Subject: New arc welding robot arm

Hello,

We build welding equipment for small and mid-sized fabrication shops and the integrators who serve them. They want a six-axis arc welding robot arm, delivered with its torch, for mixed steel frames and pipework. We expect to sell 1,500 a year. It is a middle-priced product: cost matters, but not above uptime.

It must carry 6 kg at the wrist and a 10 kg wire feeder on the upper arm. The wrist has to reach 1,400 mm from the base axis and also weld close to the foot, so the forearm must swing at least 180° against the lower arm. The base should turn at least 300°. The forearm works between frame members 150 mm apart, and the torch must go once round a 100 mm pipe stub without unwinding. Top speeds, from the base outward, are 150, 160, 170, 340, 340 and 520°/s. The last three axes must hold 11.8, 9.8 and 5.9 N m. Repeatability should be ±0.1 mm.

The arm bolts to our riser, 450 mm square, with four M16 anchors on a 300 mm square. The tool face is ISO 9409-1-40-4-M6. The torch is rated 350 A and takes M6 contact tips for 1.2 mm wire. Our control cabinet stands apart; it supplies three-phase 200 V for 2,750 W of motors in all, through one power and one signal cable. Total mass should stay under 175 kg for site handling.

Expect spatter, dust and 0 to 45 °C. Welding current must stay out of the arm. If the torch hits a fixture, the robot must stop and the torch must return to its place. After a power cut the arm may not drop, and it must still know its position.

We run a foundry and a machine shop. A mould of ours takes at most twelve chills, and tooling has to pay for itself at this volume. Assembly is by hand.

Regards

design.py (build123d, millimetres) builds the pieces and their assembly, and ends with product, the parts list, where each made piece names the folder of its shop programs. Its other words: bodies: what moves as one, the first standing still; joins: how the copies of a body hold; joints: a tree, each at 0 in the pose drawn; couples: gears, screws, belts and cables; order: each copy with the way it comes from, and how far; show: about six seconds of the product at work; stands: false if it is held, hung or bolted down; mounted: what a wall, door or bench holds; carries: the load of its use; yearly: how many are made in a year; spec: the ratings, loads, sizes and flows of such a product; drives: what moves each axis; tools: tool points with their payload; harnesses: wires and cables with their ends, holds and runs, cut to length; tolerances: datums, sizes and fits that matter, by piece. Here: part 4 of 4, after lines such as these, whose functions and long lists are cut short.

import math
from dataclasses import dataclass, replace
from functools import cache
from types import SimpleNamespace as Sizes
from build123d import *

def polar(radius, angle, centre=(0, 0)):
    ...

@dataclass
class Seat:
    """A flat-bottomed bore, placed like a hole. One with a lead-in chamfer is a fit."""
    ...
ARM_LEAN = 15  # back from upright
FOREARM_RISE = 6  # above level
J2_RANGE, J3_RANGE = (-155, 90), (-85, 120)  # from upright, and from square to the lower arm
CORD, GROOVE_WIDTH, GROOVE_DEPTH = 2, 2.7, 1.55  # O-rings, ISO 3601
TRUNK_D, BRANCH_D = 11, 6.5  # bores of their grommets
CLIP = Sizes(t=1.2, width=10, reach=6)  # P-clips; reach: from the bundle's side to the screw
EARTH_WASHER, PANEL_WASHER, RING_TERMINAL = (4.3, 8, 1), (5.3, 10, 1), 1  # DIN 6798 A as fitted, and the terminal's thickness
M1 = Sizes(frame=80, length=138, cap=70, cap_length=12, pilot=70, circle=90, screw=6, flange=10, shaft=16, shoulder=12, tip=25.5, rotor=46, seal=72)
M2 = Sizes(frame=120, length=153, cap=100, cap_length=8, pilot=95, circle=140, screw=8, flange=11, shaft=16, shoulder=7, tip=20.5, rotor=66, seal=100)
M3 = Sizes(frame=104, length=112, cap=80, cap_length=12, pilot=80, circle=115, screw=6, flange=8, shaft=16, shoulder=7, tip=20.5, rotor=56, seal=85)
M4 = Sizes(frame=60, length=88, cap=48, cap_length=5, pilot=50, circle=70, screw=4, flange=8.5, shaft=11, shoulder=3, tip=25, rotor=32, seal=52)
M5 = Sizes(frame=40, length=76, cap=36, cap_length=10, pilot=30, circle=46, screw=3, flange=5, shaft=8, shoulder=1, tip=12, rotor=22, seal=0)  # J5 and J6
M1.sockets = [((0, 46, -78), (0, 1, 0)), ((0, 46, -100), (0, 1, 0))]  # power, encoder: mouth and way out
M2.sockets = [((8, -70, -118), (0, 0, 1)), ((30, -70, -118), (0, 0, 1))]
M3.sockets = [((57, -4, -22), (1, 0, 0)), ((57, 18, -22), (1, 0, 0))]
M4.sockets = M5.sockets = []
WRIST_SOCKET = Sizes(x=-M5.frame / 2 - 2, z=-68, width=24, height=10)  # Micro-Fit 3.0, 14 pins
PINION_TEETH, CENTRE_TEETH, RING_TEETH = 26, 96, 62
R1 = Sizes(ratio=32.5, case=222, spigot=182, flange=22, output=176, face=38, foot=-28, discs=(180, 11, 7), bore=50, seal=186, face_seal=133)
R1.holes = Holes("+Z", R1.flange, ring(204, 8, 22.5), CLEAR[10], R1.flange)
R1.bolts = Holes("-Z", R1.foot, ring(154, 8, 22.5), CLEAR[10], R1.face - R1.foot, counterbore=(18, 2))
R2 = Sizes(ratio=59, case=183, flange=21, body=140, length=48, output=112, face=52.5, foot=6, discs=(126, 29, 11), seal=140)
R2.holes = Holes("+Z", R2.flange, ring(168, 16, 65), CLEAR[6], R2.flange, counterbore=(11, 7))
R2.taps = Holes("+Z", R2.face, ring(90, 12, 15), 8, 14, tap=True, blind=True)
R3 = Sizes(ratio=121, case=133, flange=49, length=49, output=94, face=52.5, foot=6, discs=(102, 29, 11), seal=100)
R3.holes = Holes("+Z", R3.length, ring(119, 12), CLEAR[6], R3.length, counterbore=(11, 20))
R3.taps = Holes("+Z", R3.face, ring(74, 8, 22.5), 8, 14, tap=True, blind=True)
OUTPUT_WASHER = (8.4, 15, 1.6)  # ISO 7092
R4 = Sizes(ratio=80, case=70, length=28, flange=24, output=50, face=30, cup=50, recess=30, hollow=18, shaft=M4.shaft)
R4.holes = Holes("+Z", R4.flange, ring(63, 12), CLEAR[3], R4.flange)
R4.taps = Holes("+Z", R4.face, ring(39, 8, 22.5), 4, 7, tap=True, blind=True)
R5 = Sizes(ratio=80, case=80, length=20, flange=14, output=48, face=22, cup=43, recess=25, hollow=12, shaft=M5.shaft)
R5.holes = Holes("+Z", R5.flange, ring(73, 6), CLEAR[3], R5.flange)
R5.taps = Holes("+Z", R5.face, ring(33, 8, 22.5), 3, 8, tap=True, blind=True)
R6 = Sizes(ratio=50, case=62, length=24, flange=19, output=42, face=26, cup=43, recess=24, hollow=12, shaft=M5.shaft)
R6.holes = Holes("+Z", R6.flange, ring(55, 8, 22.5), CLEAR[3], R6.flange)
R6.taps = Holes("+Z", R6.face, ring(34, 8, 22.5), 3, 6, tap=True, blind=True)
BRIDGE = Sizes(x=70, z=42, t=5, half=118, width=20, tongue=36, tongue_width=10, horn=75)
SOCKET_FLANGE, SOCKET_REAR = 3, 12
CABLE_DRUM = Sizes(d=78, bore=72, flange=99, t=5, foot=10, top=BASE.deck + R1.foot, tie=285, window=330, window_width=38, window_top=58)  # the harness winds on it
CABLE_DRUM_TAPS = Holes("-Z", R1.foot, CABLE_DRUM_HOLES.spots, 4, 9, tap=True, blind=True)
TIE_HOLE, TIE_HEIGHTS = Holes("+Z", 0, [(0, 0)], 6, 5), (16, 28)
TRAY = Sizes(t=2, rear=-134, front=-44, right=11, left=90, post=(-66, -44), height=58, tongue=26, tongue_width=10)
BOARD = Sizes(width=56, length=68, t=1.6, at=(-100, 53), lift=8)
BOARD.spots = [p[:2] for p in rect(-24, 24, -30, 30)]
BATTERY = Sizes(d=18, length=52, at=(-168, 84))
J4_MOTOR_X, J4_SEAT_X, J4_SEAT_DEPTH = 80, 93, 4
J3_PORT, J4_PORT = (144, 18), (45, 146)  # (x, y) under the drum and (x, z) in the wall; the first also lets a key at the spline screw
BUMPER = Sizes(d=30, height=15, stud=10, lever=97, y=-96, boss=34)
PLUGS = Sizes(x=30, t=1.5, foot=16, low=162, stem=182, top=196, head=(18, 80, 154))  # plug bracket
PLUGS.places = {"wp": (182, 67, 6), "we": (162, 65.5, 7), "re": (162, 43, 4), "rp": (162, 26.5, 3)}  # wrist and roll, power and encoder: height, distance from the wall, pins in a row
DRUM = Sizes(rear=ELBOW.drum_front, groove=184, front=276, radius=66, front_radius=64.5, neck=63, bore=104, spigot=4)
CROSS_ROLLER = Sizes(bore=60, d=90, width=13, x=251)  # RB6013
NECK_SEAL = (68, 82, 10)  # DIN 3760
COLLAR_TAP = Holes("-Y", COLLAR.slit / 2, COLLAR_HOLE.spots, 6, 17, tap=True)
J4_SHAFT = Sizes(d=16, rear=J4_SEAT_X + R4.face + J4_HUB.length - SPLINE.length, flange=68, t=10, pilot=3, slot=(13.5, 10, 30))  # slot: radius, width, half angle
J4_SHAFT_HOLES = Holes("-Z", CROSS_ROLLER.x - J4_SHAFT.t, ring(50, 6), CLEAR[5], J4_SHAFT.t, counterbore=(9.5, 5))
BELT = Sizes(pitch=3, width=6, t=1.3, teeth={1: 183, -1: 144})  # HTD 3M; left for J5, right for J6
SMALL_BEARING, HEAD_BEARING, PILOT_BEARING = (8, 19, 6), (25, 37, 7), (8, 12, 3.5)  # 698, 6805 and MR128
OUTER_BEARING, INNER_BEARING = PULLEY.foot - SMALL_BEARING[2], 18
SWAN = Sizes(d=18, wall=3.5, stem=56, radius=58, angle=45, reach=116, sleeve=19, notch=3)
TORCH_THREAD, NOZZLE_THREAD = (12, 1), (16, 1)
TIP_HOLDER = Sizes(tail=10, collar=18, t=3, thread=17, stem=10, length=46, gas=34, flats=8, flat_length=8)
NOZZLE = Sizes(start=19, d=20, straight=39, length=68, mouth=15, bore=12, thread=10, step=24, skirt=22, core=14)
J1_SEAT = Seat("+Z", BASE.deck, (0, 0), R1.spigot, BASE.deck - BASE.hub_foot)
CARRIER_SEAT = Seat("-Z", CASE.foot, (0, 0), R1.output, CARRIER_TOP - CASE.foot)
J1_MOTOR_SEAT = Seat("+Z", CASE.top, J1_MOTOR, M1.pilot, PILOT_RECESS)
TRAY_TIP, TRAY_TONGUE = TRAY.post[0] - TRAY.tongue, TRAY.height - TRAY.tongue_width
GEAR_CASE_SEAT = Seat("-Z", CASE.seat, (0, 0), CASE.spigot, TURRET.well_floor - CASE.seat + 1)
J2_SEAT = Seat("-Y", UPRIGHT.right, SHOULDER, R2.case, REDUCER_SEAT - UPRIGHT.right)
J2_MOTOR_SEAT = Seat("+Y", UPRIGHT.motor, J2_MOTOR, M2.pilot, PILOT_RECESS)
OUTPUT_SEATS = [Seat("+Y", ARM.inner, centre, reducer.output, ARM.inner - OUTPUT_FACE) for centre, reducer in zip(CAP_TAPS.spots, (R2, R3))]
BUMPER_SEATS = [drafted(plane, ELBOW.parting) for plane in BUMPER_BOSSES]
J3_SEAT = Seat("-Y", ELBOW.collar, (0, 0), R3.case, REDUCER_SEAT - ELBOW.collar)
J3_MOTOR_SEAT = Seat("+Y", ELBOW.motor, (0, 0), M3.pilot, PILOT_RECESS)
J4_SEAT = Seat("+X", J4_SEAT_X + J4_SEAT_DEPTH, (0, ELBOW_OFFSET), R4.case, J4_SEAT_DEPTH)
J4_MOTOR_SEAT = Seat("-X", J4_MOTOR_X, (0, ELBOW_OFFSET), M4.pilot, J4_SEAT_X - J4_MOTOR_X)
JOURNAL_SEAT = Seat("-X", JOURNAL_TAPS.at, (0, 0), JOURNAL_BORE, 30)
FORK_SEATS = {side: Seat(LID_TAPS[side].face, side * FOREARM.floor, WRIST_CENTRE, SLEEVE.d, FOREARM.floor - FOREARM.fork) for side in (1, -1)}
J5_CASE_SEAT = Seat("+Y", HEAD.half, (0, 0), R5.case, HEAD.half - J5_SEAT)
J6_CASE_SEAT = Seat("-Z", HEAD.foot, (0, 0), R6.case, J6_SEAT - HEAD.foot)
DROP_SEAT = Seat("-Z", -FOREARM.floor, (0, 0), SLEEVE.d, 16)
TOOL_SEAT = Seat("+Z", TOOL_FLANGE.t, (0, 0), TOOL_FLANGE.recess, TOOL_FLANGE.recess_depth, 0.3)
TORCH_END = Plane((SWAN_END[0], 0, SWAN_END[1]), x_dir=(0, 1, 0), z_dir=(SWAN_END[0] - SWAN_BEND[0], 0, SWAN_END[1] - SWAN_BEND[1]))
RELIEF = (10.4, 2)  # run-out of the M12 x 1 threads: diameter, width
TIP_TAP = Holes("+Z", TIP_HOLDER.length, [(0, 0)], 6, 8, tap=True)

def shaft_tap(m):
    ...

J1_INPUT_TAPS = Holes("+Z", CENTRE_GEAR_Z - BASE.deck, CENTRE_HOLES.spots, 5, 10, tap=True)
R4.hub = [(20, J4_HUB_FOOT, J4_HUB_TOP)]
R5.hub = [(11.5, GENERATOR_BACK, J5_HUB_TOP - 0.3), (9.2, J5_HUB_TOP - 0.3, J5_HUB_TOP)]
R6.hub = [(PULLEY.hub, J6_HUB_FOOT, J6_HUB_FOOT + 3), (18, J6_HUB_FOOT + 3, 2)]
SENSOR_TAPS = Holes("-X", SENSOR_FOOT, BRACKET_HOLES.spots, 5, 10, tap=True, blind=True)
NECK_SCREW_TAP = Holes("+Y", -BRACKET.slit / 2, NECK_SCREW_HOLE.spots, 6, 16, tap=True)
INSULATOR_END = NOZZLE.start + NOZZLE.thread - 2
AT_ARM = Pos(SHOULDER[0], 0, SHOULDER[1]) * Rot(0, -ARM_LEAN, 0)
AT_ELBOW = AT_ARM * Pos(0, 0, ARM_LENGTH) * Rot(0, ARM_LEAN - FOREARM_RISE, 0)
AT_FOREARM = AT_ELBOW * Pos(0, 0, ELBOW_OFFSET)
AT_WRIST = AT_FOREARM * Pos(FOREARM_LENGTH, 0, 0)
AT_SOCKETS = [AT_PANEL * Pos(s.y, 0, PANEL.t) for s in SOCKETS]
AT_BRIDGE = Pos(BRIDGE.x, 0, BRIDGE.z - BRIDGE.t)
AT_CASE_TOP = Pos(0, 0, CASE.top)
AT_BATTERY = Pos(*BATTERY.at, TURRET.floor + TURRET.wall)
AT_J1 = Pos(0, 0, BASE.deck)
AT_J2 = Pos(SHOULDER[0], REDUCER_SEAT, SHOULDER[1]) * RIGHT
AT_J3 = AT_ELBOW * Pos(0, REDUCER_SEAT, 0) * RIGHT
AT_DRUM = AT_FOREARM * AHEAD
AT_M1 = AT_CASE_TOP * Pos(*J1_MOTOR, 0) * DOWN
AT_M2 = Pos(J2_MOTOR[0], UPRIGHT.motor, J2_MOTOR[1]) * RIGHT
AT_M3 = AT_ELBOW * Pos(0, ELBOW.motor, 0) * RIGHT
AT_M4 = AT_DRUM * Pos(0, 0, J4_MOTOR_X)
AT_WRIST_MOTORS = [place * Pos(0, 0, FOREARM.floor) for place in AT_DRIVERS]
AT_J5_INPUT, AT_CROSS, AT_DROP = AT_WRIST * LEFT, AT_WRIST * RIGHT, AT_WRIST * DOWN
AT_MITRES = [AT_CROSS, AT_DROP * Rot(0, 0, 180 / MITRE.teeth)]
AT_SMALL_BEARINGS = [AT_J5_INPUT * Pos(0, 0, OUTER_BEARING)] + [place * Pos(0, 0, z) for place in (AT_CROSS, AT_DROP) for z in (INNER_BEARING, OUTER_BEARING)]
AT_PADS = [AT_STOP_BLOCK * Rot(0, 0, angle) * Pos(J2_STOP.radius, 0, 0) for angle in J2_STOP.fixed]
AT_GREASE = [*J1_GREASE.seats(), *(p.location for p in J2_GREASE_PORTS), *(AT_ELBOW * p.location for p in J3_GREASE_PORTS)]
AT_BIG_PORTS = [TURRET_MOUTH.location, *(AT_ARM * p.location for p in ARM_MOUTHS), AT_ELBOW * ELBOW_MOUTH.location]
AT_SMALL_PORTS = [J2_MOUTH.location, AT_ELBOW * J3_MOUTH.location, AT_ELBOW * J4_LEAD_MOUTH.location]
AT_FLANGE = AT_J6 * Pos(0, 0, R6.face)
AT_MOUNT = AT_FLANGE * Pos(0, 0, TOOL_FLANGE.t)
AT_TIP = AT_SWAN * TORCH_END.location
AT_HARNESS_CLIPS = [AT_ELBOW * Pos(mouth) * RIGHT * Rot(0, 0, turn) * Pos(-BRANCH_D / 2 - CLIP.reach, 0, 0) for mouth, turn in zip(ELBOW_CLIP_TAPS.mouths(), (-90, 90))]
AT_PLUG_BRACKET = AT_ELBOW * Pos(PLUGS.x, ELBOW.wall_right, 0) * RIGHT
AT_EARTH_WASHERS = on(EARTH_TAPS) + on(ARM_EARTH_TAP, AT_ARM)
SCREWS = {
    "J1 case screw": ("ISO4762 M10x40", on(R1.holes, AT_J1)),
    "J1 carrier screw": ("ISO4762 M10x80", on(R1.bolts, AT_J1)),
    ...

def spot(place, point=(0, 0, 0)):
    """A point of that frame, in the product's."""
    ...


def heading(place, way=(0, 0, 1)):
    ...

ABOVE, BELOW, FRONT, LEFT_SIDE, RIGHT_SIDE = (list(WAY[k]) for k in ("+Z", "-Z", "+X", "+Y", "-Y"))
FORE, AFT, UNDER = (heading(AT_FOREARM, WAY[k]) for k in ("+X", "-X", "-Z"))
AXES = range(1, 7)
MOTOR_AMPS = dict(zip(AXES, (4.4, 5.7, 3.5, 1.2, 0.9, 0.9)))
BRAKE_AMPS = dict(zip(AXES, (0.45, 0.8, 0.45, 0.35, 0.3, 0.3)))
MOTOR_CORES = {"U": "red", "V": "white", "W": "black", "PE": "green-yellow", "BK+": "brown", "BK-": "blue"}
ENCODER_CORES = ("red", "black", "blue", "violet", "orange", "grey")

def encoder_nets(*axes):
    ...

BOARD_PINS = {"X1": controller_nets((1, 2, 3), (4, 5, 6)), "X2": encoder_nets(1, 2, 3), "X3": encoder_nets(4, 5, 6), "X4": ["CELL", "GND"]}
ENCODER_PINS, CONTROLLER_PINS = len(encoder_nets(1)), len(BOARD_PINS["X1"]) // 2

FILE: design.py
def motor_wires(axis, start, first, end, last=0):
    """Phases, earth and brake of one axis; first and last count the pins that come before them at each end."""
    wires = []
    for pin, (core, colour) in enumerate(MOTOR_CORES.items(), 1):
        gauge = (20 if core == "PE" else 24) if axis > 3 else 18 if pin <= 4 else 22
        amps = MOTOR_AMPS[axis] if pin < 4 else BRAKE_AMPS[axis] if pin > 4 else 0
        wires.append([core if core == "PE" else f"M{axis}{core}", f"{start}.{first + pin}", f"{end}.{last + pin}", f"AWG{gauge} PTFE flex {colour}", amps])
    return wires


def signal_cable(nets, start, first, end, last=0, supply=0.1, core=0.08, d=3.2):
    colours = (ENCODER_CORES + ("green", "yellow"))[:len(nets) - 1] + ("clear",)  # the last is the sleeved drain wire
    return {"kind": f"{len(nets) - 1}x{core} screened robot cable, twisted pairs", "d": d, "from": start, "to": end,
            "cores": [[net, str(first + pin), str(last + pin), colour + " 0.25 mm2" * (pin < 3 and supply > 0.1), supply if pin < 3 else 0.01] for pin, (net, colour) in enumerate(zip(nets, colours), 1)]}


def point(place, at, along, **more):
    return {"at": spot(place, at), "along": heading(place, along), **more}


def end(copy, by, place, at, out, row=None, **more):
    return {"on": copy, "by": by, "at": spot(place, at), "out": heading(place, out), **({"row": heading(place, row)} if row else {}), **more}


def through(name, k, places, way=1):
    return point(places[k - 1], (0, 0, -3.5), (0, 0, way), by=f"{name} grommet-{k}")


def clipped(k):
    return point(AT_HARNESS_CLIPS[k - 1], (0, 0, BRANCH_D / 2 + CLIP.t), (0, 1, 0), by=f"Harness clip-{k}")


def motor_plugs(axis, m, place):
    return {f"m{axis}{kind}": end(f"J{axis} stator-1", by, place, *socket, fitted_in_place=True) for kind, by, socket in zip("pe", ("M12 power 6", "M12 8"), m.sockets)}


def wrist_plug(k):
    return end(f"Wrist stator-{k}", "Micro-Fit 2x7", AT_WRIST_MOTORS[k - 1], (WRIST_SOCKET.x, 0, WRIST_SOCKET.z), (-1, 0, 0), (0, 1, 0), fitted_in_place=True)


def elbow_plugs(groups, way, mates=None):
    """The inline pairs in the elbow box: power and encoder, for the wrist (w) and the roll motor (r). No two have the same number of pins."""
    return {name: end("Plug bracket-1", f"Micro-Fit 2x{ways}", AT_PLUG_BRACKET, (0, row, z), (way, 0, 0), (0, 0, 1),
                      fitted_in_place=True, **({"mates": f"{mates}.{name}"} if mates else {}))
            for name, (row, z, ways) in PLUGS.places.items() if name[0] in groups}


HERE = Location()
BODY_ENDS = {1: ("m1", 0), 2: ("m2", 0), 3: ("m3", 0), 4: ("r", 0), 5: ("w", 0), 6: ("w", 1)}  # each axis: its pair of plugs, and the axes before it in them
COIL = Sizes(inner=CABLE_DRUM.d / 2 + 7, outer=112, sweep=920, z=sum(TIE_HEIGHTS) / 2)
J2_LOOP = 535  # trunk between the turret and the arm's foot: a bow over the lower pocket, still slack where the two grommets line up across the axis
J3_LOOP = 370  # trunk between the arm's head and the elbow: a bow over the hub cap, still slack where the two grommets line up across the axis


def in_base(radius, angle, z=COIL.z):
    return [*(round(v, 1) for v in polar(radius, angle)), z]


def earth_ring(k, out):
    place = AT_EARTH_WASHERS[k - 1]
    return {**end(f"Earth screw-{k}", "ring M4", place, (0, 0, EARTH_WASHER[2]), (1, 0, 0), (0, 0, 1)), "out": out}


BODY_HARNESS = {
    "name": "Body", "after": "Spline screw with thread lock-1",
    "ends": {"power": end("Power socket-1", "solder", AT_SOCKETS[0], (0, 0, -SOCKET_REAR), (0, 0, -1), (1, 0, 0), pitch=0.6),
             "signal": end("Signal socket-1", "solder", AT_SOCKETS[1], (0, 0, -SOCKET_REAR), (0, 0, -1), (1, 0, 0), pitch=1.2),
             "earth": earth_ring(2, LEFT_SIDE), "bond": earth_ring(1, LEFT_SIDE), "arm earth": earth_ring(3, heading(AT_ARM)),
             **{ref.lower(): {"board": "Junction board-1", "ref": ref, "out": ABOVE} for ref in ("X1", "X2", "X3")},
             **motor_plugs(1, M1, AT_M1), **motor_plugs(2, M2, AT_M2), **motor_plugs(3, M3, AT_M3), **elbow_plugs("wr", 1)},
    "holds": {"bridge": point(AT_BRIDGE, (26, 0, BRIDGE.t + 6), (1, 0, 0), tie="Cable bridge-1"),
              "horn": point(AT_BRIDGE, (10 - BRIDGE.horn, BRIDGE.half - 7, BRIDGE.t / 2), (1, 0, 0), tie="Cable bridge-1"),
              "drum": point(Rot(0, 0, CABLE_DRUM.tie), in_base(COIL.inner, 0), (0, 1, 0), tie="Cable drum-1"),
              "tray": point(AT_CASE_TOP, (TRAY_TIP + 14, TRAY.right - 6, TRAY.height - TRAY.tongue_width / 2), (1, 0, 0), tie="Board tray-1"),
              "board fork": point(HERE, (-135, -45, 245), (0, 1, 0)), "turret fork": point(HERE, (-70, -105, 240), (1, 0, 0)),
              "turret": through("Trunk", 1, AT_BIG_PORTS), "arm foot": through("Trunk", 2, AT_BIG_PORTS), "arm head": through("Trunk", 3, AT_BIG_PORTS), "elbow": through("Trunk", 4, AT_BIG_PORTS),
              "j2": through("Branch", 1, AT_SMALL_PORTS), "j3": through("Branch", 2, AT_SMALL_PORTS), "clip": clipped(2)},
    "runs": [{"via": ["power", 120, "bridge"], "cover": "braid"}, ["signal", 125, "bridge"], ["power", 100, "earth"], {"via": ["bond", 120, "bridge"], "cover": "sleeve"},
             {"via": ["bridge", 175, [62, 45, BRIDGE.z + 8], [46, 90, BRIDGE.z + 5], "horn"], "cover": "braid"},
             {"via": ["horn", 1290, *(in_base(COIL.inner + (COIL.outer - COIL.inner) * left / COIL.sweep, CABLE_DRUM.tie - left) for left in range(COIL.sweep - 40, 0, -40)), "drum"], "cover": "braid"},
             {"via": ["drum", 305, in_base(32, CABLE_DRUM.window, 34), [0, 0, 85], [0, 0, 180], [-14, 2, 224], "tray"], "cover": "braid"}, ["arm foot", 110, "arm earth"],
             {"via": ["tray", 85, "board fork"], "cover": "braid"}, ["board fork", 105, "x1"], ["board fork", 135, "x2"], ["board fork", 145, "x3"],
             {"via": ["board fork", 95, "turret fork", 140, "turret"], "cover": "braid"}, {"via": ["turret fork", 130, "m1p"], "cover": "braid"}, ["turret fork", 140, "m1e"],
             {"via": ["turret fork", 430, [64, -60, 220], [150, 20, 330], "j2"], "cover": "sleeve"}, {"via": ["j2", 75, "m2p"], "cover": "sleeve"}, ["j2", 80, "m2e"],
             {"via": ["turret", J2_LOOP, "arm foot", 355, "arm head", J3_LOOP, "elbow"], "cover": "grey sleeve"},
             {"via": ["elbow", 115, "wp"], "cover": "braid"}, ["elbow", 130, spot(AT_ELBOW, (85, -128, 138)), "we"], {"via": ["elbow", 105, "rp"], "cover": "braid"}, ["elbow", 135, spot(AT_ELBOW, (85, -110, 138)), "re"],
             {"via": ["elbow", 115, "clip", 130, spot(AT_ELBOW, (132, -35, 112)), "j3"], "cover": "sleeve"}, {"via": ["j3", 115, "m3p"], "cover": "sleeve"}, ["j3", 95, "m3e"]],
    "wires": [["PE", "power.37", "earth.1", "AWG16 PTFE green-yellow"], ["PE", "bond.1", "arm earth.1", "AWG18 PTFE flex green-yellow"],
              *(wire for k, (plug, before) in BODY_ENDS.items() for wire in motor_wires(k, "power", 6 * (k - 1), plug + "p", 6 * before))],
    "cables": [*(signal_cable(BOARD_PINS["X1"][k:k + CONTROLLER_PINS], "signal", k, "x1", k, 0.3, d=3.8) for k in (0, CONTROLLER_PINS)),
               *(signal_cable(encoder_nets(k), "x2" if k <= 3 else "x3", ENCODER_PINS * ((k - 1) % 3), plug + "e", ENCODER_PINS * before) for k, (plug, before) in BODY_ENDS.items())],
}
ROLL_LEADS = {
    "name": "Roll motor", "after": "J4 motor screw-1",
    "ends": {**elbow_plugs("r", -1, "Body"), "m4": end("J4 stator-1", "lead", AT_M4, (-M4.frame / 2, 0, J4_PORT[0] - J4_MOTOR_X), (-1, 0, 0), (0, 1, 0))},
    "holds": {"j4": through("Branch", 3, AT_SMALL_PORTS)},
    "runs": [["rp", 75, "j4"], ["re", 115, "j4"], {"via": ["j4", 24, "m4"], "cover": "sleeve"}],
    "wires": motor_wires(4, "rp", 0, "m4"),
    "cables": [signal_cable(encoder_nets(4), "re", 0, "m4", len(MOTOR_CORES))],
}
WRIST_HARNESS = {
    "name": "Wrist", "after": "Spline screw with thread lock-1",
    "ends": {**elbow_plugs("w", -1, "Body"), "m5": wrist_plug(1), "m6": wrist_plug(2)},
    "holds": {"clip": clipped(1), "shaft": point(AT_FOREARM, (J4_SHAFT_HOLES.at - 7, 0, (J4_SHAFT.d + BRANCH_D) / 2 + 0.5), (1, 0, 0), tie="J4 shaft-1", after="J4 shaft screw-1"),
              "forearm fork": point(AT_FOREARM, (340, 0, 14), (1, 0, 0))},
    "runs": [{"via": ["wp", 135, "clip"], "cover": "braid"}, ["we", 120, "clip"], {"via": ["clip", 270, spot(AT_FOREARM, (85, -68, 26)), spot(AT_FOREARM, (165, -24, 22)), "shaft"], "cover": "braid"},
             {"via": ["shaft", 108, "forearm fork"], "cover": "braid"}, ["forearm fork", 70, "m5"],
             {"via": ["forearm fork", 240, spot(AT_FOREARM, (410, -7, 30)), spot(AT_FOREARM, (510, -7, 30)), "m6"], "cover": "sleeve"}],
    "wires": [wire for k in (5, 6) for wire in motor_wires(k, "wp", 6 * (k - 5), f"m{k}")],
    "cables": [signal_cable(encoder_nets(k), "we", ENCODER_PINS * (k - 5), f"m{k}", len(MOTOR_CORES), core=0.05, d=2.6) for k in (5, 6)],
}
BATTERY_LEAD = {
    "name": "Battery", "after": "Battery clip screw-1",
    "ends": {"cell": end("Encoder battery-1", "lead", AT_BATTERY, (0, -BATTERY.length / 2, BATTERY.d / 2 + CLIP.t), (0, -1, 0), (1, 0, 0)), "x4": {"board": "Junction board-1", "ref": "X4", "out": ABOVE}},
    "runs": [["cell", 80, "x4"]],
    "wires": [["CELL", "cell.1", "x4.1", "AWG26 red", 0.01], ["GND", "cell.2", "x4.2", "AWG26 black", 0.01]],
}
HARNESSES = [BODY_HARNESS, ROLL_LEADS, WRIST_HARNESS, BATTERY_LEAD]


# ================================================================ the product
GREY, BLUE, BLACK, DARK = "#b9bcbc paint", "#0a0ad0 paint", "#1c1c1e paint", "#555558 paint"


def made(name, material, finish, *threads, **more):
    return {name: {"folder": name.lower().replace(" ", "_"), "material": material, "finish": finish, **({"threads": list(threads)} if threads else {}), **more}}


def bought(name, what, material, finish, grams, threads=(), **more):
    return {name: {"bought": what, "material": material, "finish": finish, "grams": grams, **({"threads": list(threads)} if threads else {}), **more}}


def thread(male, size, z0, z1, plane=Plane.XY):
    return {"male": male, "d": size[0], "pitch": size[1], "from": tuple(plane.from_local_coords((0, 0, z0))), "to": tuple(plane.from_local_coords((0, 0, z1)))}


def servo(name, m, what, grams):
    return (bought(f"{name} stator", what, "steel", BLACK, round(0.6 * grams)) | bought(f"{name} rotor", what, "steel", "steel", round(0.22 * grams), shaft_tap(m).threads())
            | bought(f"{name} brake", what, "steel", "blackened steel", round(0.14 * grams)) | bought(f"{name} encoder", what, "aluminium", BLACK, round(0.04 * grams)))


def cycloidal(name, what, grams, carrier=(), shaft=()):
    return (bought(f"{name} reducer case", what, "steel", GREY, grams[0]) | bought(f"{name} reducer carrier", what, "steel", "steel", grams[1], carrier)
            | bought(f"{name} eccentric shaft", what, "steel", "blackened steel", grams[2], shaft))


def strain_wave(name, r, what, grams):
    return (bought(f"{name} circular spline", what, "steel", "blackened steel", round(0.55 * grams)) | bought(f"{name} flexspline", what, "steel", "steel", round(0.32 * grams), r.taps.threads())
            | bought(f"{name} wave generator", what, "steel", "steel", round(0.13 * grams)))


def rubber(name, what, grams):
    return bought(name, what, "rubber NBR", "black rubber", grams)


SHOCK_SENSOR = "torch shock sensor, 350 A, spring centred, with normally closed trip switch"
NOZZLE_INSULATOR = "MAG nozzle insulator 350 A, brass sleeve on a resin core"
# The A356 castings are solution-treated and aged to T6 before machining, and the 42CrMo4 bar comes quenched and tempered; neither is a step
PIECES = {}

for entry in (
    made("Base", "cast iron", BLUE), made("Floor plate", "steel DC01", "zinc steel"), made("Cable bridge", "mild steel S235", "zinc steel"),
    made("Connector plate", "steel DC01", BLUE), made("Connector gasket", "rubber NBR", "black rubber"),
    made("J1 gear case", "cast iron", GREY), made("Centre gear", "case-hardening steel 16MnCr5", "steel"), made("Input pinion", "case-hardening steel 16MnCr5", "steel"),
    made("Cable drum", "aluminium 6061-T6", "aluminium"), made("Stop pin", "steel C45", "blackened steel"), made("Stop block", "structural steel S355", "blackened steel"),
    made("Cable tube", "steel C45", "blackened steel"), made("Board tray", "steel DC01", "zinc steel"), made("Junction board", "FR4", "green plastic"),
    made("Turret", "ductile iron", GREY), made("Turret cover", "aluminium A356", GREY),
    made("Lower arm", "aluminium A356", GREY), made("Hub cap", "aluminium 5052-H32", GREY),
    made("Elbow housing", "aluminium A356", GREY), made("Elbow cover", "aluminium 5052-H32", GREY), made("Elbow gasket", "rubber NBR", "black rubber"),
    made("Plug bracket", "steel DC01", "zinc steel"), made("J4 hub", "alloy steel 42CrMo4", "blackened steel"), made("J4 shaft", "alloy steel 42CrMo4", "blackened steel"),
    made("J4 drum", "aluminium 6061-T6", GREY), made("J4 clamp ring", "mild steel S235", "zinc steel"), made("Seal ring", "bearing steel 100Cr6", "steel"),
    made("Forearm", "aluminium A356", GREY), made("Forearm cover", "aluminium 5052-H32", GREY), made("Forearm gasket", "rubber NBR", "black rubber"),
    made("Motor plate", "steel DC01", "zinc steel"), made("Pulley", "aluminium 7075-T6", "aluminium"), made("Pulley flange", "steel DC01", "zinc steel"),
    made("J5 shaft", "alloy steel 42CrMo4", "steel"), made("J5 sleeve", "steel C45", "blackened steel"), made("Mitre sleeve", "steel C45", "blackened steel"),
    made("Mitre shaft", "alloy steel 42CrMo4", "steel"), *(made(name, "free-cutting steel 11SMnPb30", "steel") for name in ("Inner spacer", "Outer spacer")),
    made("Wrist head", "aluminium A356", GREY), made("Tool flange", "alloy steel 42CrMo4", "steel"),
    made("Torch mount", "aluminium 6061-T6", "aluminium"), made("Torch bracket", "aluminium A356", DARK), made("Insulating plate", "phenolic laminate", "#3a3330 plastic"),
    made("Swan neck", "copper", "copper", thread(False, TORCH_THREAD, 0, -TIP_HOLDER.tail - 2, TORCH_END)),
    made("Tip holder", "brass C360", "nickel", thread(True, TORCH_THREAD, -TIP_HOLDER.tail, -RELIEF[1]), thread(True, TORCH_THREAD, TIP_HOLDER.t + RELIEF[1], TIP_HOLDER.thread), *TIP_TAP.threads()),
    made("Nozzle", "copper", "chrome", thread(False, NOZZLE_THREAD, 0, NOZZLE.thread)),
    servo("J1", M1, "AC servo motor 200 V 800 W, 80 frame, 2.55 N m, with 24 V brake 2.5 N m, absolute encoder and shaft seal", 3400),
    servo("J2", M2, "AC servo motor 200 V 1000 W, 120 frame, 4.8 N m, with 24 V brake 8 N m, absolute encoder and shaft seal", 7600),
    servo("J3", M3, "AC servo motor 200 V 600 W, 104 frame, 1.9 N m, with 24 V brake 3 N m, absolute encoder and shaft seal", 4200),
    servo("J4", M4, "AC servo motor 200 V 150 W, 60 frame, 0.48 N m, with 24 V brake 0.6 N m, absolute encoder and shaft seal", 1200),
    servo("Wrist", M5, "AC servo motor 200 V 100 W, 40 frame, 0.32 N m, with 24 V brake 0.35 N m, absolute encoder, short shaft and 14-pin socket", 560),
    cycloidal("J1", "hollow cycloidal reducer 222 mm, ratio 32.5, 490 N m, with angular contact main bearings and seals", (3100, 9800, 1700), CABLE_DRUM_TAPS.threads(), J1_INPUT_TAPS.threads()),
    cycloidal("J2", "cycloidal reducer 183 mm, ratio 59, 600 N m, with internal input gear, angular contact main bearings and seal", (3700, 3700, 900), R2.taps.threads()),
    cycloidal("J3", "cycloidal reducer 133 mm, ratio 121, 245 N m, with angular contact main bearings and seal", (1700, 2000, 500), R3.taps.threads()),
    strain_wave("J4", R4, "strain wave reducer size 20, ratio 80, with crossed roller bearing", 650),
    strain_wave("J5", R5, "strain wave reducer size 17, flat, hollow, ratio 80, with sealed crossed roller bearing", 620),
    strain_wave("J6", R6, "strain wave reducer size 17, ratio 50, with crossed roller bearing", 460),
    *(bought(f"J4 bearing {which} ring", "crossed roller bearing RB6013, 60x90x13", "steel", "steel", 150) for which in ("inner", "outer")),
    *(bought(f"Pilot bearing {which} ring", "ball bearing MR128 ZZ, 8x12x3.5", "steel", "steel", 0.5) for which in ("inner", "outer")),
    *({f"{name} bearing {which} ring": {"bought": what}} for name, what in (("Shaft", "BEARING 698"), ("Head", "BEARING 6805")) for which in ("inner", "outer")),
    *({f"{name} O-ring": {"bought": f"ORING {bore}x{CORD}", "material": "rubber NBR"}} for name, bore in (
        ("J1 case", R1.seal), ("J1 carrier", R1.face_seal), ("Tube", 41.5), ("J2 case", R2.seal), ("J3 case", R3.seal),
        ("J1 motor", M1.seal), ("J2 motor", M2.seal), ("J3 motor", M3.seal), ("J4 motor", M4.seal), ("Neck", SWAN.d))),
    rubber("Tube seal", "lip seal DIN 3760 A 45x58x7 NBR", 12), rubber("Neck seal", "lip seal DIN 3760 AS 68x82x10 NBR", 26), rubber("Flange seal", "lip seal DIN 3760 A 50x62x7 NBR", 12),
    rubber("J4 sealing cap", "sealing end cap 18x4, ribbed NBR on a steel cup", 2),
    *(bought(f"{name} belt", f"toothed belt HTD {BELT.pitch * BELT.teeth[side]}-3M-{BELT.width}, 3 mm pitch", "rubber CR", "black rubber", 8) for name, side in (("J5", 1), ("J6", -1))),
    rubber("Trunk grommet", "split strain-relief grommet for a 26 mm hole", 7), rubber("Branch grommet", "split strain-relief grommet for a 20 mm hole", 4),
    *(bought(name, "urethane buffer 30x15, 95 Shore A, with M8x10 steel stud", "TPU", "black rubber", 28, [thread(True, (8, 1.25), 0, -BUMPER.stud)]) for name in ("Fold buffer", "Back buffer")),
    bought("Cover seal", "self-adhesive closed-cell CR sponge strip 5.5x3", "foam", "black rubber", 3),
    bought("Stop buffer", "urethane buffer tube 20x30x22, 95 Shore A", "TPU", "#b9bcbc plastic", 10),
    bought("Stop pad", "urethane buffer block 35x19x26, 95 Shore A", "TPU", "#b9bcbc plastic", 20),
    bought("Stop dowel", "hardened dowel pin ISO 8734 12x40", "steel", "steel", 35), bought("Output dowel", "hardened dowel pin ISO 8734 8x20", "steel", "steel", 8),
    *(bought(f"{name} output screw", "socket cap screw M8x20, 12.9, with captive hardened washer", "steel", "blackened steel", 15, [thread(True, (8, 1.25), 0, OUTPUT_WASHER[2] - 20)]) for name in ("J2", "J3")),
    bought("J4 generator washer", "shaft end washer 4.3x16x1.5", "steel", "zinc steel", 2),
    bought("Earth washer", "serrated lock washer DIN 6798 A M4", "spring steel", "zinc steel", 0.2), bought("Connector plate washer", "serrated lock washer DIN 6798 A M5", "spring steel", "zinc steel", 0.3),
    bought("Clamp collar", "slit clamping shaft collar 28x48x15", "steel", "blackened steel", 125, COLLAR_TAP.threads()),
    bought("Mitre gear", "mitre gear, module 1.25, 18 teeth, bore 8, case-hardened, lapped in pairs", "steel", "steel", 15),
    bought("Mitre pin", "spring pin ISO 8752 2x14", "spring steel", "blackened steel", 0.2), bought("Mitre shim", "shim ring DIN 988 8x14, 0.1 to 0.5 thick to set the mesh", "steel", "steel", 0.2),
    bought("Neck sleeve", "silicone heat-shrink sleeve, shrunk on 18 mm, 4 kV, 200 C", "silicone", "#808284 plastic", 8),
    bought("Power socket", "MIL-DTL-5015 style panel socket, shell 28, 37 solder contacts, 250 V 13 A", "aluminium", "#4a4f3a paint", 85),
    bought("Signal socket", "MIL-DTL-5015 style panel socket, shell 24, 24 solder contacts", "aluminium", "#4a4f3a paint", 60),
    bought("Encoder battery", "lithium backup cell ER17505 3.6 V with lead and plug", "steel", "#6a3fa0 plastic", 28),
    bought("Battery clip", "nylon P-clip 18 mm", "PA6", "white plastic", 2, flexible=True), bought("Harness clip", "nylon P-clip 6.5 mm", "PA6", "white plastic", 1, flexible=True),
    {"Standoff": {"bought": f"STANDOFF M3x{BOARD.lift}"}, "Flange dowel": {"bought": "ISO2338 6x20"}, "Motor plate washer": {"bought": "ISO7089 M4"}},
    bought("Pinion washer", "washer ISO 7093 M6", "steel", "zinc steel", 3), bought("Generator washer", "washer ISO 7093 M3", "steel", "zinc steel", 0.4),
    bought("Circlip", "circlip DIN 472 19x1", "spring steel", "blackened steel", 0.8, flexible=True), bought("Parallel key", "parallel key DIN 6885 A 2x2x8", "steel", "steel", 0.25),
    bought("Head circlip", "circlip DIN 472 37x1.5", "spring steel", "blackened steel", 4, flexible=True),
    bought("Grease nipple", "grease nipple DIN 71412 A M6", "steel", "zinc steel", 2, [thread(True, (6, 1), 0, -5)]),
    bought("Shock sensor", SHOCK_SENSOR, "aluminium", DARK, 380, SENSOR_TAPS.threads()), bought("Sensor cap", SHOCK_SENSOR, "PA6", "white plastic", 6),
    bought("Sensor socket", SHOCK_SENSOR, "brass", "brass", 24), bought("Sensor boot", SHOCK_SENSOR, "rubber CR", "black rubber", 45),
    bought("Sensor shaft", SHOCK_SENSOR, "brass", "#808284 paint", 740, NECK_SCREW_TAP.threads()),
    bought("Insulating bush", "insulating shoulder bush for M5, 7x10, phenolic", "phenolic laminate", "#3a3330 plastic", 0.6),
    bought("Wire liner", "MAG neck liner, steel spiral, for 1.2 mm wire", "spring steel", "steel", 16, flexible=True),
    bought("Nozzle insulator", NOZZLE_INSULATOR, "brass", "brass", 22, [thread(True, NOZZLE_THREAD, NOZZLE.start, INSULATOR_END)]),
    bought("Insulator core", NOZZLE_INSULATOR, "bakelite", "#808284 plastic", 2, [thread(False, TORCH_THREAD, TIP_HOLDER.t, INSULATOR_END)]),
    bought("Gas diffuser", "MAG gas diffuser 350 A, ceramic", "ceramic", "white plastic", 3),
    bought("Contact tip", "MAG contact tip M6x45 for 1.2 mm wire", "copper", "copper", 16, [thread(True, (6, 1), TIP_HOLDER.length, TIP_HOLDER.length - 7)]),
    {name: {"bought": standard} for name, (standard, _) in SCREWS.items()},
):
    PIECES |= entry
for name in ("Rear cover screw", "Front cover screw", "Cap screw", "Grease plug with thread sealant"):
    PIECES[name]["finish"] = GREY
for name in ("J2 motor screw", "J3 motor screw", "J4 motor screw", "Sensor screw with thread lock", "Pinch screw"):
    PIECES[name]["finish"] = "blackened steel"


def one(*names):
    return [name if name[-2] == "-" else f"{name}-1" for name in names]


def some(name, first, last):
    return [f"{name}-{k}" for k in range(first, last + 1)]


def every(*names):
    return [copy for name in names for copy in some(name, 1, len(SCREWS[name][1]))]


def motor(name, k=1, rotor=False):
    return [f"{name} {part}-{k}" for part in ("stator", "brake", "encoder") + ("rotor",) * rotor]


def pinion(k):
    return [f"{name}-{k}" for name in ("Input pinion", "Pinion washer", "Pinion screw with thread lock")]


def pulley(k):
    return [f"{name}-{k}" for name in ("Pulley", "Pulley flange", "Shaft end screw with thread lock")]


def mitre(k):
    return [f"{name}-{k}" for name in ("Mitre gear", "Mitre shaft", "Mitre pin", "Mitre shim", "Inner spacer")]


def bearing(name, k=1):
    return [f"{name} bearing {which} ring-{k}" for which in ("inner", "outer")]


SENSOR_UNIT = one("Shock sensor", "Sensor cap", "Sensor socket", "Sensor boot", "Sensor shaft")
J2_OUTPUT_SCREWS, J3_OUTPUT_SCREWS = some("J2 output screw", 1, len(R2.taps.spots)), some("J3 output screw", 1, len(R3.taps.spots))
BODIES = {
    "base": one("Base"),
    "turret": one("Turret", "Turret cover", "J1 reducer carrier", "J1 carrier O-ring", "J1 gear case", "Cable tube", "Tube O-ring", "J1 motor O-ring", "Board tray", "Junction board", "Encoder battery",
                  "Battery clip", "Cover seal", "Cable drum", "Stop pin", "Stop buffer", "Stop block", "Stop dowel", "J2 case O-ring", "J2 reducer case", "J2 motor O-ring", "Trunk grommet", "Branch grommet")
    + motor("J1") + motor("J2") + some("Standoff", 1, 4) + some("Stop pad", 1, 2) + one("Grease nipple") + some("Grease plug with thread sealant", 1, 3)
    + every("Cable drum screw", "Stop screw", "J1 carrier screw", "Gear case screw", "Tube screw", "Tray screw with thread lock", "Board screw", "Battery clip screw", "J1 motor screw with thread sealant", "Rear cover screw", "Front cover screw", "J2 case screw", "J2 motor screw"),
    "lower arm": one("Lower arm", "J2 reducer carrier", "J3 reducer carrier", "Earth washer-3", "Earth screw-3") + some("Hub cap", 1, 2) + some("Trunk grommet", 2, 3)
    + some("Output dowel", 1, 2) + J2_OUTPUT_SCREWS + J3_OUTPUT_SCREWS + every("Cap screw"),
    "elbow": one("Elbow housing", "Elbow cover", "Elbow gasket", "J3 case O-ring", "J3 reducer case", "J3 motor O-ring", "J4 motor O-ring", "J4 circular spline", "J4 drum", "J4 clamp ring",
                 "J4 bearing outer ring", "Neck seal", "Fold buffer", "Back buffer", "Trunk grommet-4", "Plug bracket")
    + some("Grease plug with thread sealant", 4, 5) + some("Harness clip", 1, 2) + some("Branch grommet", 2, 3) + motor("J3") + motor("J4")
    + every("Harness clip screw", "Plug bracket screw", "J3 case screw", "J3 motor screw", "Elbow cover screw", "J4 motor screw", "J4 case screw", "Clamp ring screw", "Drum screw"),
    "forearm": one("Forearm", "J4 flexspline", "J4 sealing cap", "J4 hub", "J4 shaft", "J4 bearing inner ring", "J5 belt", "J6 belt", "J5 sleeve", "Mitre sleeve", "Outer spacer", "J5 flexspline", "Head bearing inner ring",
                   "Pilot bearing outer ring", "Seal ring", "Clamp collar", "Spline screw with thread lock") + some("Motor plate washer", 1, 8)
    + motor("Wrist", 1) + motor("Wrist", 2) + [c for name in ("Forearm gasket", "Forearm cover", "Motor plate", "Circlip") for c in some(name, 1, 2)] + some("Shaft bearing outer ring", 1, 3)
    + some("Sleeve screw", 1, 4) + every("J4 hub screw", "J4 shaft screw", "Wrist motor screw", "Motor plate screw", "Forearm cover screw", "J5 output screw"),
    "wrist head": one("Wrist head", "J5 circular spline", "J6 circular spline", "Head bearing outer ring", "Head circlip", "Mitre sleeve-2", "Outer spacer-2", "Circlip-3", "Flange seal")
    + some("Shaft bearing outer ring", 4, 5) + some("Sleeve screw", 5, 8) + every("J5 case screw", "J6 case screw"),
    "flange": one("Tool flange", "J6 flexspline", "Flange dowel", "Torch mount", "Torch bracket", "Insulating plate", "Swan neck", "Wire liner", "Tip holder", "Nozzle insulator", "Gas diffuser",
                  "Contact tip", "Nozzle", "Neck O-ring", "Neck sleeve", "Insulator core") + some("Insulating bush", 1, 2) + SENSOR_UNIT + every("Flange screw", "Mount screw", "Pinch screw", "Sensor screw with thread lock", "Neck screw"),
    "J1 input": one("J1 eccentric shaft", "Centre gear", "Tube seal") + every("Centre gear screw"),
    "J1 rotor": one("J1 rotor") + pinion(1),
    "J2 input": one("J2 eccentric shaft"),
    "J2 rotor": one("J2 rotor") + pinion(2),
    "J3 rotor": one("J3 rotor", "J3 eccentric shaft") + pinion(3),
    "J4 rotor": one("J4 rotor", "J4 wave generator", "J4 generator washer", "J4 generator screw with thread lock"),
    "J5 input": one("J5 shaft", "J5 wave generator", "Shaft bearing inner ring", "Pilot bearing inner ring", "Generator washer-2", "Shaft end screw with thread lock-6") + some("Parallel key", 1, 2) + pulley(2),
    "J5 rotor": one("Wrist rotor") + pulley(1),
    "J6 input": mitre(2) + one("Parallel key-4", "J6 wave generator", "Generator washer", "Shaft end screw with thread lock-5") + some("Shaft bearing inner ring", 4, 5),
    "J6 cross shaft": mitre(1) + one("Parallel key-3") + some("Shaft bearing inner ring", 2, 3) + pulley(4),
    "J6 rotor": one("Wrist rotor-2") + pulley(3),
}

JOINS = [one(a, b) + [kind] for a, b, kind in (
    ("Tube seal", "Centre gear", "press"), ("Neck seal", "J4 drum", "press"), ("Flange seal", "Wrist head", "press"), ("Flange dowel", "Tool flange", "press"),
    ("Head bearing outer ring", "Wrist head", "press"), ("J4 sealing cap", "J4 flexspline", "press"), ("Encoder battery", "Battery clip", "clamp"),
    ("Stop pin", "Turret", "press"), ("Stop buffer", "Stop pin", "press"), ("Stop dowel", "Stop block", "press"), ("Stop pad-1", "Stop block", "glue"), ("Stop pad-2", "Stop block", "glue"),
    ("Output dowel-1", "J2 reducer carrier", "press"), ("Output dowel-2", "J3 reducer carrier", "press"), ("Cover seal", "Turret cover", "glue"), ("Seal ring", "Forearm", "press"),
    ("Clamp collar", "J4 hub", "clamp"), ("Sensor shaft", "Swan neck", "clamp"), ("Neck sleeve", "Swan neck", "press"),
    *((f"{name}-{k}", f"Mitre shaft-{k}", "press") for name in ("Mitre gear", "Mitre pin") for k in (1, 2)),
    ("Pilot bearing inner ring", "J5 shaft", "press"), ("Torch bracket", "Torch mount", "clamp"),
    *((f"Standoff-{k}", "Board tray", "press") for k in range(1, 5)),
    *((f"Trunk grommet-{k}", host, "press") for k, host in enumerate(("Turret", "Lower arm", "Lower arm", "Elbow housing"), 1)),
    *((f"Branch grommet-{k}", host, "press") for k, host in enumerate(("Turret", "Elbow housing", "Elbow housing"), 1)),
    *((f"Shaft bearing inner ring-{k}", shaft, "press") for k, shaft in enumerate(("J5 shaft", "Mitre shaft-1", "Mitre shaft-1", "Mitre shaft-2", "Mitre shaft-2"), 1)),
)]


def hinge(name, on, moves, place, axis, span=None):
    return {"name": name, "type": "hinge", "on": on, "moves": moves, "at": spot(place), "axis": axis, **({"range": span} if span else {})}


# They are the controller's limits, which also keep the torch off the arm. The buffers of J1 to J3 meet within about a degree past them; J4 to J6 have none.
# The J6 cross shaft runs in the forearm's sleeve; it is hinged on the wrist head, on the same axis, because its gear rolls on the head's
J3_POSE = FOREARM_RISE - ARM_LEAN
JOINTS = [
    hinge("J1", "base", "turret", AT_J1 * Pos(0, 0, R1.face), ABOVE, [-170, 170]),
    hinge("J2", "turret", "lower arm", AT_J2 * Pos(0, 0, R2.face / 2), RIGHT_SIDE, [angle - ARM_LEAN for angle in J2_RANGE]),
    hinge("J3", "lower arm", "elbow", AT_J3 * Pos(0, 0, R3.face / 2), RIGHT_SIDE, [angle - J3_POSE for angle in J3_RANGE]),
    hinge("J4", "elbow", "forearm", AT_DRUM * Pos(0, 0, CROSS_ROLLER.x), FORE, [-180, 180]),
    hinge("J5", "forearm", "wrist head", AT_WRIST, RIGHT_SIDE, [-50, 230]),
    hinge("J6", "wrist head", "flange", AT_FLANGE, UNDER, [-360, 360]),
    *(hinge(name, carrier, name, place, axis) for name, carrier, place, axis in (
        ("J1 input", "turret", AT_J1, ABOVE), ("J1 rotor", "turret", AT_M1, ABOVE), ("J2 input", "turret", AT_J2, RIGHT_SIDE), ("J2 rotor", "turret", AT_M2, RIGHT_SIDE),
        ("J3 rotor", "elbow", AT_M3, RIGHT_SIDE), ("J4 rotor", "elbow", AT_M4, FORE), ("J5 input", "forearm", AT_SMALL_BEARINGS[0], RIGHT_SIDE), ("J5 rotor", "forearm", AT_WRIST_MOTORS[0], RIGHT_SIDE),
        ("J6 input", "wrist head", AT_SMALL_BEARINGS[3], UNDER), ("J6 cross shaft", "wrist head", AT_SMALL_BEARINGS[1], RIGHT_SIDE), ("J6 rotor", "forearm", AT_WRIST_MOTORS[1], RIGHT_SIDE))),
]

COUPLES = [
    {"follows": "J1 input", "drive": "J1", "ratio": -R1.ratio, "between": one("J1 eccentric shaft", "J1 reducer carrier"), "unit": True},
    {"follows": "J1 rotor", "drive": "J1 input", "ratio": -CENTRE_TEETH / PINION_TEETH, "between": one("Input pinion", "Centre gear")},
    {"follows": "J2 input", "drive": "J2", "ratio": -R2.ratio, "between": one("J2 eccentric shaft", "J2 reducer carrier"), "unit": True},
    {"follows": "J2 rotor", "drive": "J2 input", "ratio": RING_TEETH / PINION_TEETH, "between": one("Input pinion-2", "J2 eccentric shaft")},
    {"follows": "J3 rotor", "drive": "J3", "ratio": R3.ratio, "between": one("J3 eccentric shaft", "J3 reducer carrier"), "unit": True},
    {"follows": "J4 rotor", "drive": "J4", "ratio": -R4.ratio, "between": one("J4 wave generator", "J4 flexspline"), "unit": True},
    {"follows": "J5 input", "drive": "J5", "ratio": R5.ratio + 1, "between": one("J5 wave generator", "J5 circular spline"), "unit": True},
    {"follows": "J5 rotor", "drive": "J5 input", "between": one("Pulley-1", "Pulley-2"), "belt": "J5 belt-1"},
    {"follows": "J6 input", "drive": "J6", "ratio": -R6.ratio, "between": one("J6 wave generator", "J6 flexspline"), "unit": True},
    {"follows": "J6 cross shaft", "drive": "J6 input", "ratio": -1, "between": one("Mitre gear-1", "Mitre gear-2")},
    {"follows": "J6 rotor", "drive": "J6 cross shaft", "between": one("Pulley-3", "Pulley-4"), "belt": "J6 belt-1"},
]

# Rated torque: the motor's, times the ratio, less losses (cycloidal 15%, strain wave 30%), and no more than the reducer bears.
# Speeds are top speeds: J2's motor gives its rated torque to 2000 rpm, and runs at 3750 of its 4000 rpm at 160 degrees a second.
DRIVES = [{"joint": joint, "by": [f"{name} stator-{k}", f"{name} rotor-{k}"], "rated": rated, "peak": peak, "speed": speed, "brake": True} for joint, name, k, rated, peak, speed in (
    ("J1", "J1", 1, 255, 765, 150), ("J2", "J2", 1, 570, 1250, 160), ("J3", "J3", 1, 195, 585, 170), ("J4", "J4", 1, 24, 51, 340), ("J5", "Wrist", 1, 15, 29, 340), ("J6", "Wrist", 2, 11, 23, 520))]
DRIVES[-1]["with"] = "J5"


def put(what, way, travel):
    return {"put": one(what) if isinstance(what, str) and what[0] != "@" else [what] if isinstance(what, str) else what, "from": way, "travel": travel}


def stack(names, way, travel):
    return [put(name, way, travel) for name in names]


def bench(name, first, *more):
    return {"group": name, "steps": [{"put": one(first) if isinstance(first, str) else first}, *more]}


def geared_motor(name, k, way):
    return bench(f"{name} motor", motor(name, rotor=True), put(f"{name} motor O-ring", way, 40), *stack(pinion(k), way, 30))


def cycloid_unit(name):
    return one(f"{name} reducer carrier", f"{name} reducer case", f"{name} eccentric shaft")


def dowelled_reducer(name, k):
    """The carrier is bolted to the press fixture by its output threads, so the dowel's force passes no bearing."""
    return bench(f"{name} reducer", cycloid_unit(name), put(f"Output dowel-{k}", RIGHT_SIDE, 20))


def wave_unit(name):
    return one(f"{name} circular spline", f"{name} flexspline", f"{name} wave generator")


def keyed(k, place):
    """That key is brought along its shaft, inside the sleeve's rim, and pressed into its seat."""
    return {"put": [f"Parallel key-{k}"], "path": [heading(place, (2, 0, 0)), heading(place, (0, 0, 20))]}


def mitre_cartridge(k, outward):
    inward = [-v for v in outward]
    place = AT_MITRES[k - 1]
    return [bench(f"mitre gear {k}", f"Mitre shaft-{k}", put(f"Mitre gear-{k}", inward, 20), put(f"Mitre pin-{k}", heading(place, (0, 1, 0)), 20), put(f"Mitre shim-{k}", outward, 50)),
            bench(f"mitre shaft {k}", f"Mitre sleeve-{k}", put(bearing("Shaft", 2 * k), outward, 50), put(f"Inner spacer-{k}", outward, 50), put(f"Outer spacer-{k}", outward, 50),
                  put(bearing("Shaft", 2 * k + 1), outward, 50), put(f"Circlip-{k + 1}", outward, 20), put(f"@mitre gear {k}", inward, 50), keyed(k + 2, place))]


def wrist_drive(k, way):
    return [bench(f"wrist motor {k}", motor("Wrist", k, True), put(f"Motor plate-{k}", way, 30), put(some("Wrist motor screw", 4 * k - 3, 4 * k), [-v for v in way], 100)),
            put(f"@wrist motor {k}", way, 120), *(put(some(name, 4 * k - 3, 4 * k), way, 40) for name in ("Motor plate washer", "Motor plate screw")),
            put(some("Pulley", 2 * k - 1, 2 * k), way, 30), put(f"J{k + 4} belt", way, 30),
            put(some("Pulley flange", 2 * k - 1, 2 * k), way, 30), put(some("Shaft end screw with thread lock", 2 * k - 1, 2 * k), way, 30)]


def seated(name, k, place, travel=25):
    return put(f"{name}-{k}", heading(place), travel)


ALONG_TORCH = heading(AT_TIP)
# The base stands on an open trestle. The strain wave units' faces get liquid gasket. Gears are greased, belts tensioned by the motor plates and axes zeroed before the covers go on; these are no steps
ORDER = [
    {"put": one("Base")},
    put("J1 case O-ring", ABOVE, 80), put(cycloid_unit("J1"), ABOVE, 100), put(every("J1 case screw"), ABOVE, 80), put("J1 carrier O-ring", ABOVE, 40),
    put("Centre gear", ABOVE, 30), put(every("Centre gear screw"), ABOVE, 30), put("Tube seal", ABOVE, 20),
    bench("stop pin", "Stop pin", put("Stop buffer", ABOVE, 80)),
    bench("turret", "J1 gear case", put("Grease nipple-1", ABOVE, 20), put("Grease plug with thread sealant-1", ABOVE, 20), put("Turret", ABOVE, 60), put(every("Gear case screw"), BELOW, 40),
          put("@stop pin", BELOW, 50)),
    put("@turret", ABOVE, 80), put(every("J1 carrier screw"), BELOW, 180),
    bench("cable tube", "Cable tube", put("Tube O-ring", BELOW, 110)), put("@cable tube", ABOVE, 250), put(every("Tube screw"), ABOVE, 150),
    geared_motor("J1", 1, BELOW), put("@J1 motor", ABOVE, 180), put(every("J1 motor screw with thread sealant"), ABOVE, 180),
    bench("tray", "Board tray", put(some("Standoff", 1, 4), BELOW, 20), put("Junction board", ABOVE, 80), put(every("Board screw"), ABOVE, 80)),
    put("@tray", ABOVE, 160), put(every("Tray screw with thread lock"), ABOVE, 160),
    bench("battery", "Encoder battery", put("Battery clip", LEFT_SIDE, 40)), {"put": ["@battery"], "path": [[0, 0, 70], [20, 0, 0], [0, 0, 80]]}, put("Battery clip screw", ABOVE, 150),
    put("Cable drum", BELOW, 90), put(every("Cable drum screw"), BELOW, 90),
    put("Cable bridge", BELOW, 40), put(every("Bridge screw"), BELOW, 40), put(some("Earth washer", 1, 2), BELOW, 70), put(some("Earth screw", 1, 2), BELOW, 70),
    dowelled_reducer("J2", 1), put("J2 case O-ring", RIGHT_SIDE, 60), put("@J2 reducer", RIGHT_SIDE, 80), put(every("J2 case screw"), RIGHT_SIDE, 80),
    geared_motor("J2", 2, RIGHT_SIDE), put("@J2 motor", LEFT_SIDE, 100), put(every("J2 motor screw"), LEFT_SIDE, 180),
    *(seated("Grease plug with thread sealant", k, AT_GREASE[k]) for k in (2, 3)),
    bench("J2 stop", "Stop block", put("Stop dowel", LEFT_SIDE, 30), *(put(f"Stop pad-{k}", heading(AT_PADS[k - 1], (0, way, 0)), 20) for k, way in ((1, -1), (2, 1)))),
    put("@J2 stop", RIGHT_SIDE, 60), put(every("Stop screw"), RIGHT_SIDE, 70),
    put("Lower arm", RIGHT_SIDE, 60), put(J2_OUTPUT_SCREWS, RIGHT_SIDE, 60), *stack(("Earth washer-3", "Earth screw-3"), RIGHT_SIDE, 70),
    dowelled_reducer("J3", 2), geared_motor("J3", 3, RIGHT_SIDE),
    bench("J4 motor", motor("J4", rotor=True), put("J4 motor O-ring", FORE, 40)),
    bench("elbow", "Elbow housing", put("J3 case O-ring", RIGHT_SIDE, 140), put("@J3 reducer", RIGHT_SIDE, 160), put(every("J3 case screw"), RIGHT_SIDE, 150),
          put("@J3 motor", LEFT_SIDE, 80), put(every("J3 motor screw"), LEFT_SIDE, 150), *(seated("Grease plug with thread sealant", k, AT_GREASE[k]) for k in (4, 5)),
          put(wave_unit("J4"), FORE, 100), put(every("J4 case screw"), FORE, 110),
          {"put": one("Plug bracket"), "path": [[0, -1, 0], [50, 0, -25], [0, -100, 0]]}, put(every("Plug bracket screw"), RIGHT_SIDE, 120),
          put("@J4 motor", AFT, 190), put(every("J4 motor screw"), AFT, 170),
          *stack(("J4 generator washer", "J4 generator screw with thread lock", "J4 sealing cap", "J4 hub"), FORE, 90), put(every("J4 hub screw"), FORE, 80), put("Clamp collar", FORE, 60),
          seated("Fold buffer", 1, AT_ELBOW * BUMPER_SEATS[0].location), seated("Back buffer", 1, AT_ELBOW * BUMPER_SEATS[1].location)),
    {"put": ["@elbow"], "path": [[0, 14, 0], [0, 0, 200]]}, put(J3_OUTPUT_SCREWS, RIGHT_SIDE, 60), put(some("Hub cap", 1, 2), RIGHT_SIDE, 80), put(every("Cap screw"), RIGHT_SIDE, 30),
    *mitre_cartridge(1, RIGHT_SIDE), *mitre_cartridge(2, UNDER),
    bench("tool flange", "Tool flange", put("Flange dowel", UNDER, 40)),
    bench("wrist head", "Wrist head", put(bearing("Head"), RIGHT_SIDE, 20), put("Head circlip", RIGHT_SIDE, 20), put("@mitre shaft 2", UNDER, 100), put(some("Sleeve screw", 5, 8), UNDER, 80),
          put(wave_unit("J6"), UNDER, 70), put(every("J6 case screw"), UNDER, 60), *stack(("Generator washer", "Shaft end screw with thread lock-5", "Flange seal", "@tool flange"), UNDER, 60),
          put(every("Flange screw"), UNDER, 30), put(wave_unit("J5"), LEFT_SIDE, 40), put(every("J5 case screw"), LEFT_SIDE, 40)),
    # The closed circlip's lugs don't pass the shaft's collar, so it goes in first; a tube through the sleeve's lip backs the inner ring while the shaft is pressed in.
    bench("J5 input", "J5 sleeve", put(bearing("Shaft"), RIGHT_SIDE, 40), put("Circlip-1", RIGHT_SIDE, 20), put("J5 shaft", RIGHT_SIDE, 40),
          put(bearing("Pilot"), RIGHT_SIDE, 20), put("Parallel key-1", FORE, 25), keyed(2, AT_J5_INPUT)),
    bench("drum", "J4 drum", put("Neck seal", FORE, 20), put(bearing("J4"), AFT, 100), put("J4 clamp ring", AFT, 100), put(every("Clamp ring screw"), FORE, 40)),
    bench("forearm", "Forearm", put("Seal ring", AFT, 40), put("@wrist head", FORE, 110), put("@J5 input", LEFT_SIDE, 60), put(every("J5 output screw"), LEFT_SIDE, 40),
          *stack(("Generator washer-2", "Shaft end screw with thread lock-6", "@mitre shaft 1"), RIGHT_SIDE, 80), put(some("Sleeve screw", 1, 4), RIGHT_SIDE, 30), *wrist_drive(1, LEFT_SIDE), *wrist_drive(2, RIGHT_SIDE),
          put("@drum", AFT, 40), put("J4 shaft", AFT, 100), put(every("J4 shaft screw"), AFT, 160)),
    put("@forearm", FORE, 80), put(every("Drum screw"), FORE, 120), put("Spline screw with thread lock", UNDER, 90),
    *(seated("Trunk grommet", k, place) for k, place in enumerate(AT_BIG_PORTS, 1)), *(seated("Branch grommet", k, place, 12) for k, place in enumerate(AT_SMALL_PORTS, 1)),
    {"put": one("Harness clip"), "path": [[0, -20, 0], [0, 0, -10], [0, -100, 0]]}, {"put": one("Harness clip-2"), "path": [[0, -20, 0], [0, 0, 25], [0, -100, 0]]},
    put(every("Harness clip screw"), RIGHT_SIDE, 120),
    bench("connector plate", "Connector plate", put(one("Power socket", "Signal socket"), FRONT, 30), put(every("Socket screw"), FRONT, 30)),
    put("Connector gasket", FRONT, 30), put("@connector plate", FRONT, 40), put(some("Connector plate washer", 1, 4), FRONT, 30), put(every("Connector plate screw"), FRONT, 30),
    put("Floor plate", BELOW, 30), put(every("Floor screw"), BELOW, 30),
    bench("cover", "Turret cover", put("Cover seal", BELOW, 20)), put("@cover", ABOVE, 60), put(every("Rear cover screw", "Front cover screw"), ABOVE, 60),
    *stack(("Elbow gasket", "Elbow cover"), RIGHT_SIDE, 30), put(every("Elbow cover screw"), RIGHT_SIDE, 30),
    *(step for k, way in ((1, LEFT_SIDE), (2, RIGHT_SIDE)) for step in (*stack((f"Forearm gasket-{k}", f"Forearm cover-{k}"), way, 30), put(some("Forearm cover screw", 7 * k - 6, 7 * k), way, 30))),
    put("Torch mount", UNDER, 40), put(every("Mount screw"), UNDER, 50),
    bench("neck", "Swan neck", {"put": one("Neck sleeve"), "along": "Swan neck-1"}, put("Tip holder", ALONG_TORCH, 30), {"put": one("Wire liner"), "in_place": "threaded"},
          put(one("Nozzle insulator", "Insulator core"), ALONG_TORCH, 90), *stack(("Gas diffuser", "Contact tip", "Nozzle"), ALONG_TORCH, 90)),
    bench("torch", "Torch bracket", put("Insulating plate", FORE, 20), put(SENSOR_UNIT, FORE, 20), put(some("Insulating bush", 1, 2), AFT, 30), put(every("Sensor screw with thread lock"), AFT, 40),
          put("Neck O-ring", UNDER, 40), put("@neck", UNDER, 40), put("Neck screw", LEFT_SIDE, 20)),
    put("@torch", UNDER, 40), put("Pinch screw", RIGHT_SIDE, 30),
]


def limits(at, d, size, **more):
    return {"at": list(at), "d": d, "size": size, "ra": 1.6, **more}


def bored(seat, **more):
    return limits(spot(seat.mouth.location, (0, 0, -seat.depth / 2)), seat.d, "H7", **more)


def close_fits(*features):
    return {"general": "ISO 2768-mK", "features": [bored(f) if isinstance(f, Seat) else f for f in features]}


BEARING_MIDDLE = CROSS_ROLLER.x + CROSS_ROLLER.width / 2

TOLERANCES = {
    "Base": close_fits(J1_SEAT), "J1 gear case": close_fits(CARRIER_SEAT, J1_MOTOR_SEAT), "Turret": close_fits(GEAR_CASE_SEAT, J2_SEAT, J2_MOTOR_SEAT),
    "Lower arm": close_fits(*OUTPUT_SEATS), "Elbow housing": close_fits(J3_SEAT, bored(J3_MOTOR_SEAT, position=0.04), J4_SEAT, J4_MOTOR_SEAT),
    "J4 drum": close_fits(limits((0, 0, BEARING_MIDDLE), CROSS_ROLLER.d, "H7"), limits((0, 0, DRUM.front - 5), NECK_SEAL[1], "H8")),
    "Forearm": close_fits(JOURNAL_SEAT, *FORK_SEATS.values(), limits((BEARING_MIDDLE, 0, 0), CROSS_ROLLER.bore, "h6")),
    **{name: close_fits(limits((0, 0, OUTER_BEARING + 3), SMALL_BEARING[1], "H7")) for name in ("J5 sleeve", "Mitre sleeve")},
    "Wrist head": close_fits(J5_CASE_SEAT, J6_CASE_SEAT, DROP_SEAT), "Tool flange": close_fits(TOOL_SEAT),
}

SEAM = [(-43.9, -43, -9.7, 35.2, 34.8, -214.1), (-34.1, -34.3, -23.2, 41.1, 42.6, -211.6), (-21.3, -27.9, -32.4, 47.5, 50, -206.3)]
OVER_THE_WORK = (9.3, -22.5, -4.4, 0, 20.8, -170.7)
PIPE = [(26, -32.2, -19.4, 0, 45.6, -154), (28.7, -36.8, -12.5, 0, 43.4, -91.3), (26.5, -41.8, -4.8, 0, 40.7, -33.5), (22, -42.4, -3.9, 0, 40.4, 22),
        (19.1, -38.1, -10.8, 0, 42.9, 79.1), (20.8, -32.8, -18.5, 0, 45.3, 140.8), (26, -32.2, -19.4, 0, 45.6, 206)]


def move(angles, seconds, **more):
    return {"move": {f"J{k}": angle for k, angle in zip(AXES, angles)}, "seconds": seconds, **more}


def weld(path, seconds):
    return [move(path[0], 0.8), *(move(angles, seconds / (len(path) - 1), steady=True) for angles in path[1:])]


product = {
    "name": "Six-axis arc welding robot arm",
    "yearly": 1500,
    "pieces": PIECES,
    "bodies": BODIES,
    "joins": JOINS,
    "joints": JOINTS,
    "couples": COUPLES,
    "drives": DRIVES,
    "tools": [{"on": "Tool flange-1", "at": spot(AT_MOUNT), "payload_kg": 6}],
    "carries": [{"on": ["Elbow housing-1"], "newtons": 100}],  # a wire feeder of 10 kg on the pads
    "harnesses": HARNESSES,
    "order": ORDER,
    "tolerances": TOLERANCES,
    "show": [*weld(SEAM, 1.5), move(OVER_THE_WORK, 0.5), *weld(PIPE, 2), move([0] * len(AXES), 1)],
    "stands": False,
    "mounted": ["Base-1"],
    "spec": {"grams": 155000, "volts": 200, "watts": 2750, "celsius": [0, 45], "mates": [["Base-1", "holes 300"], ["Tool flange-1", "PCD 40"]],
             "loads": [{"joint": joint, "newton_metres": moment} for joint, moment in (("J4", 11.8), ("J5", 9.8), ("J6", 5.9))]},
}
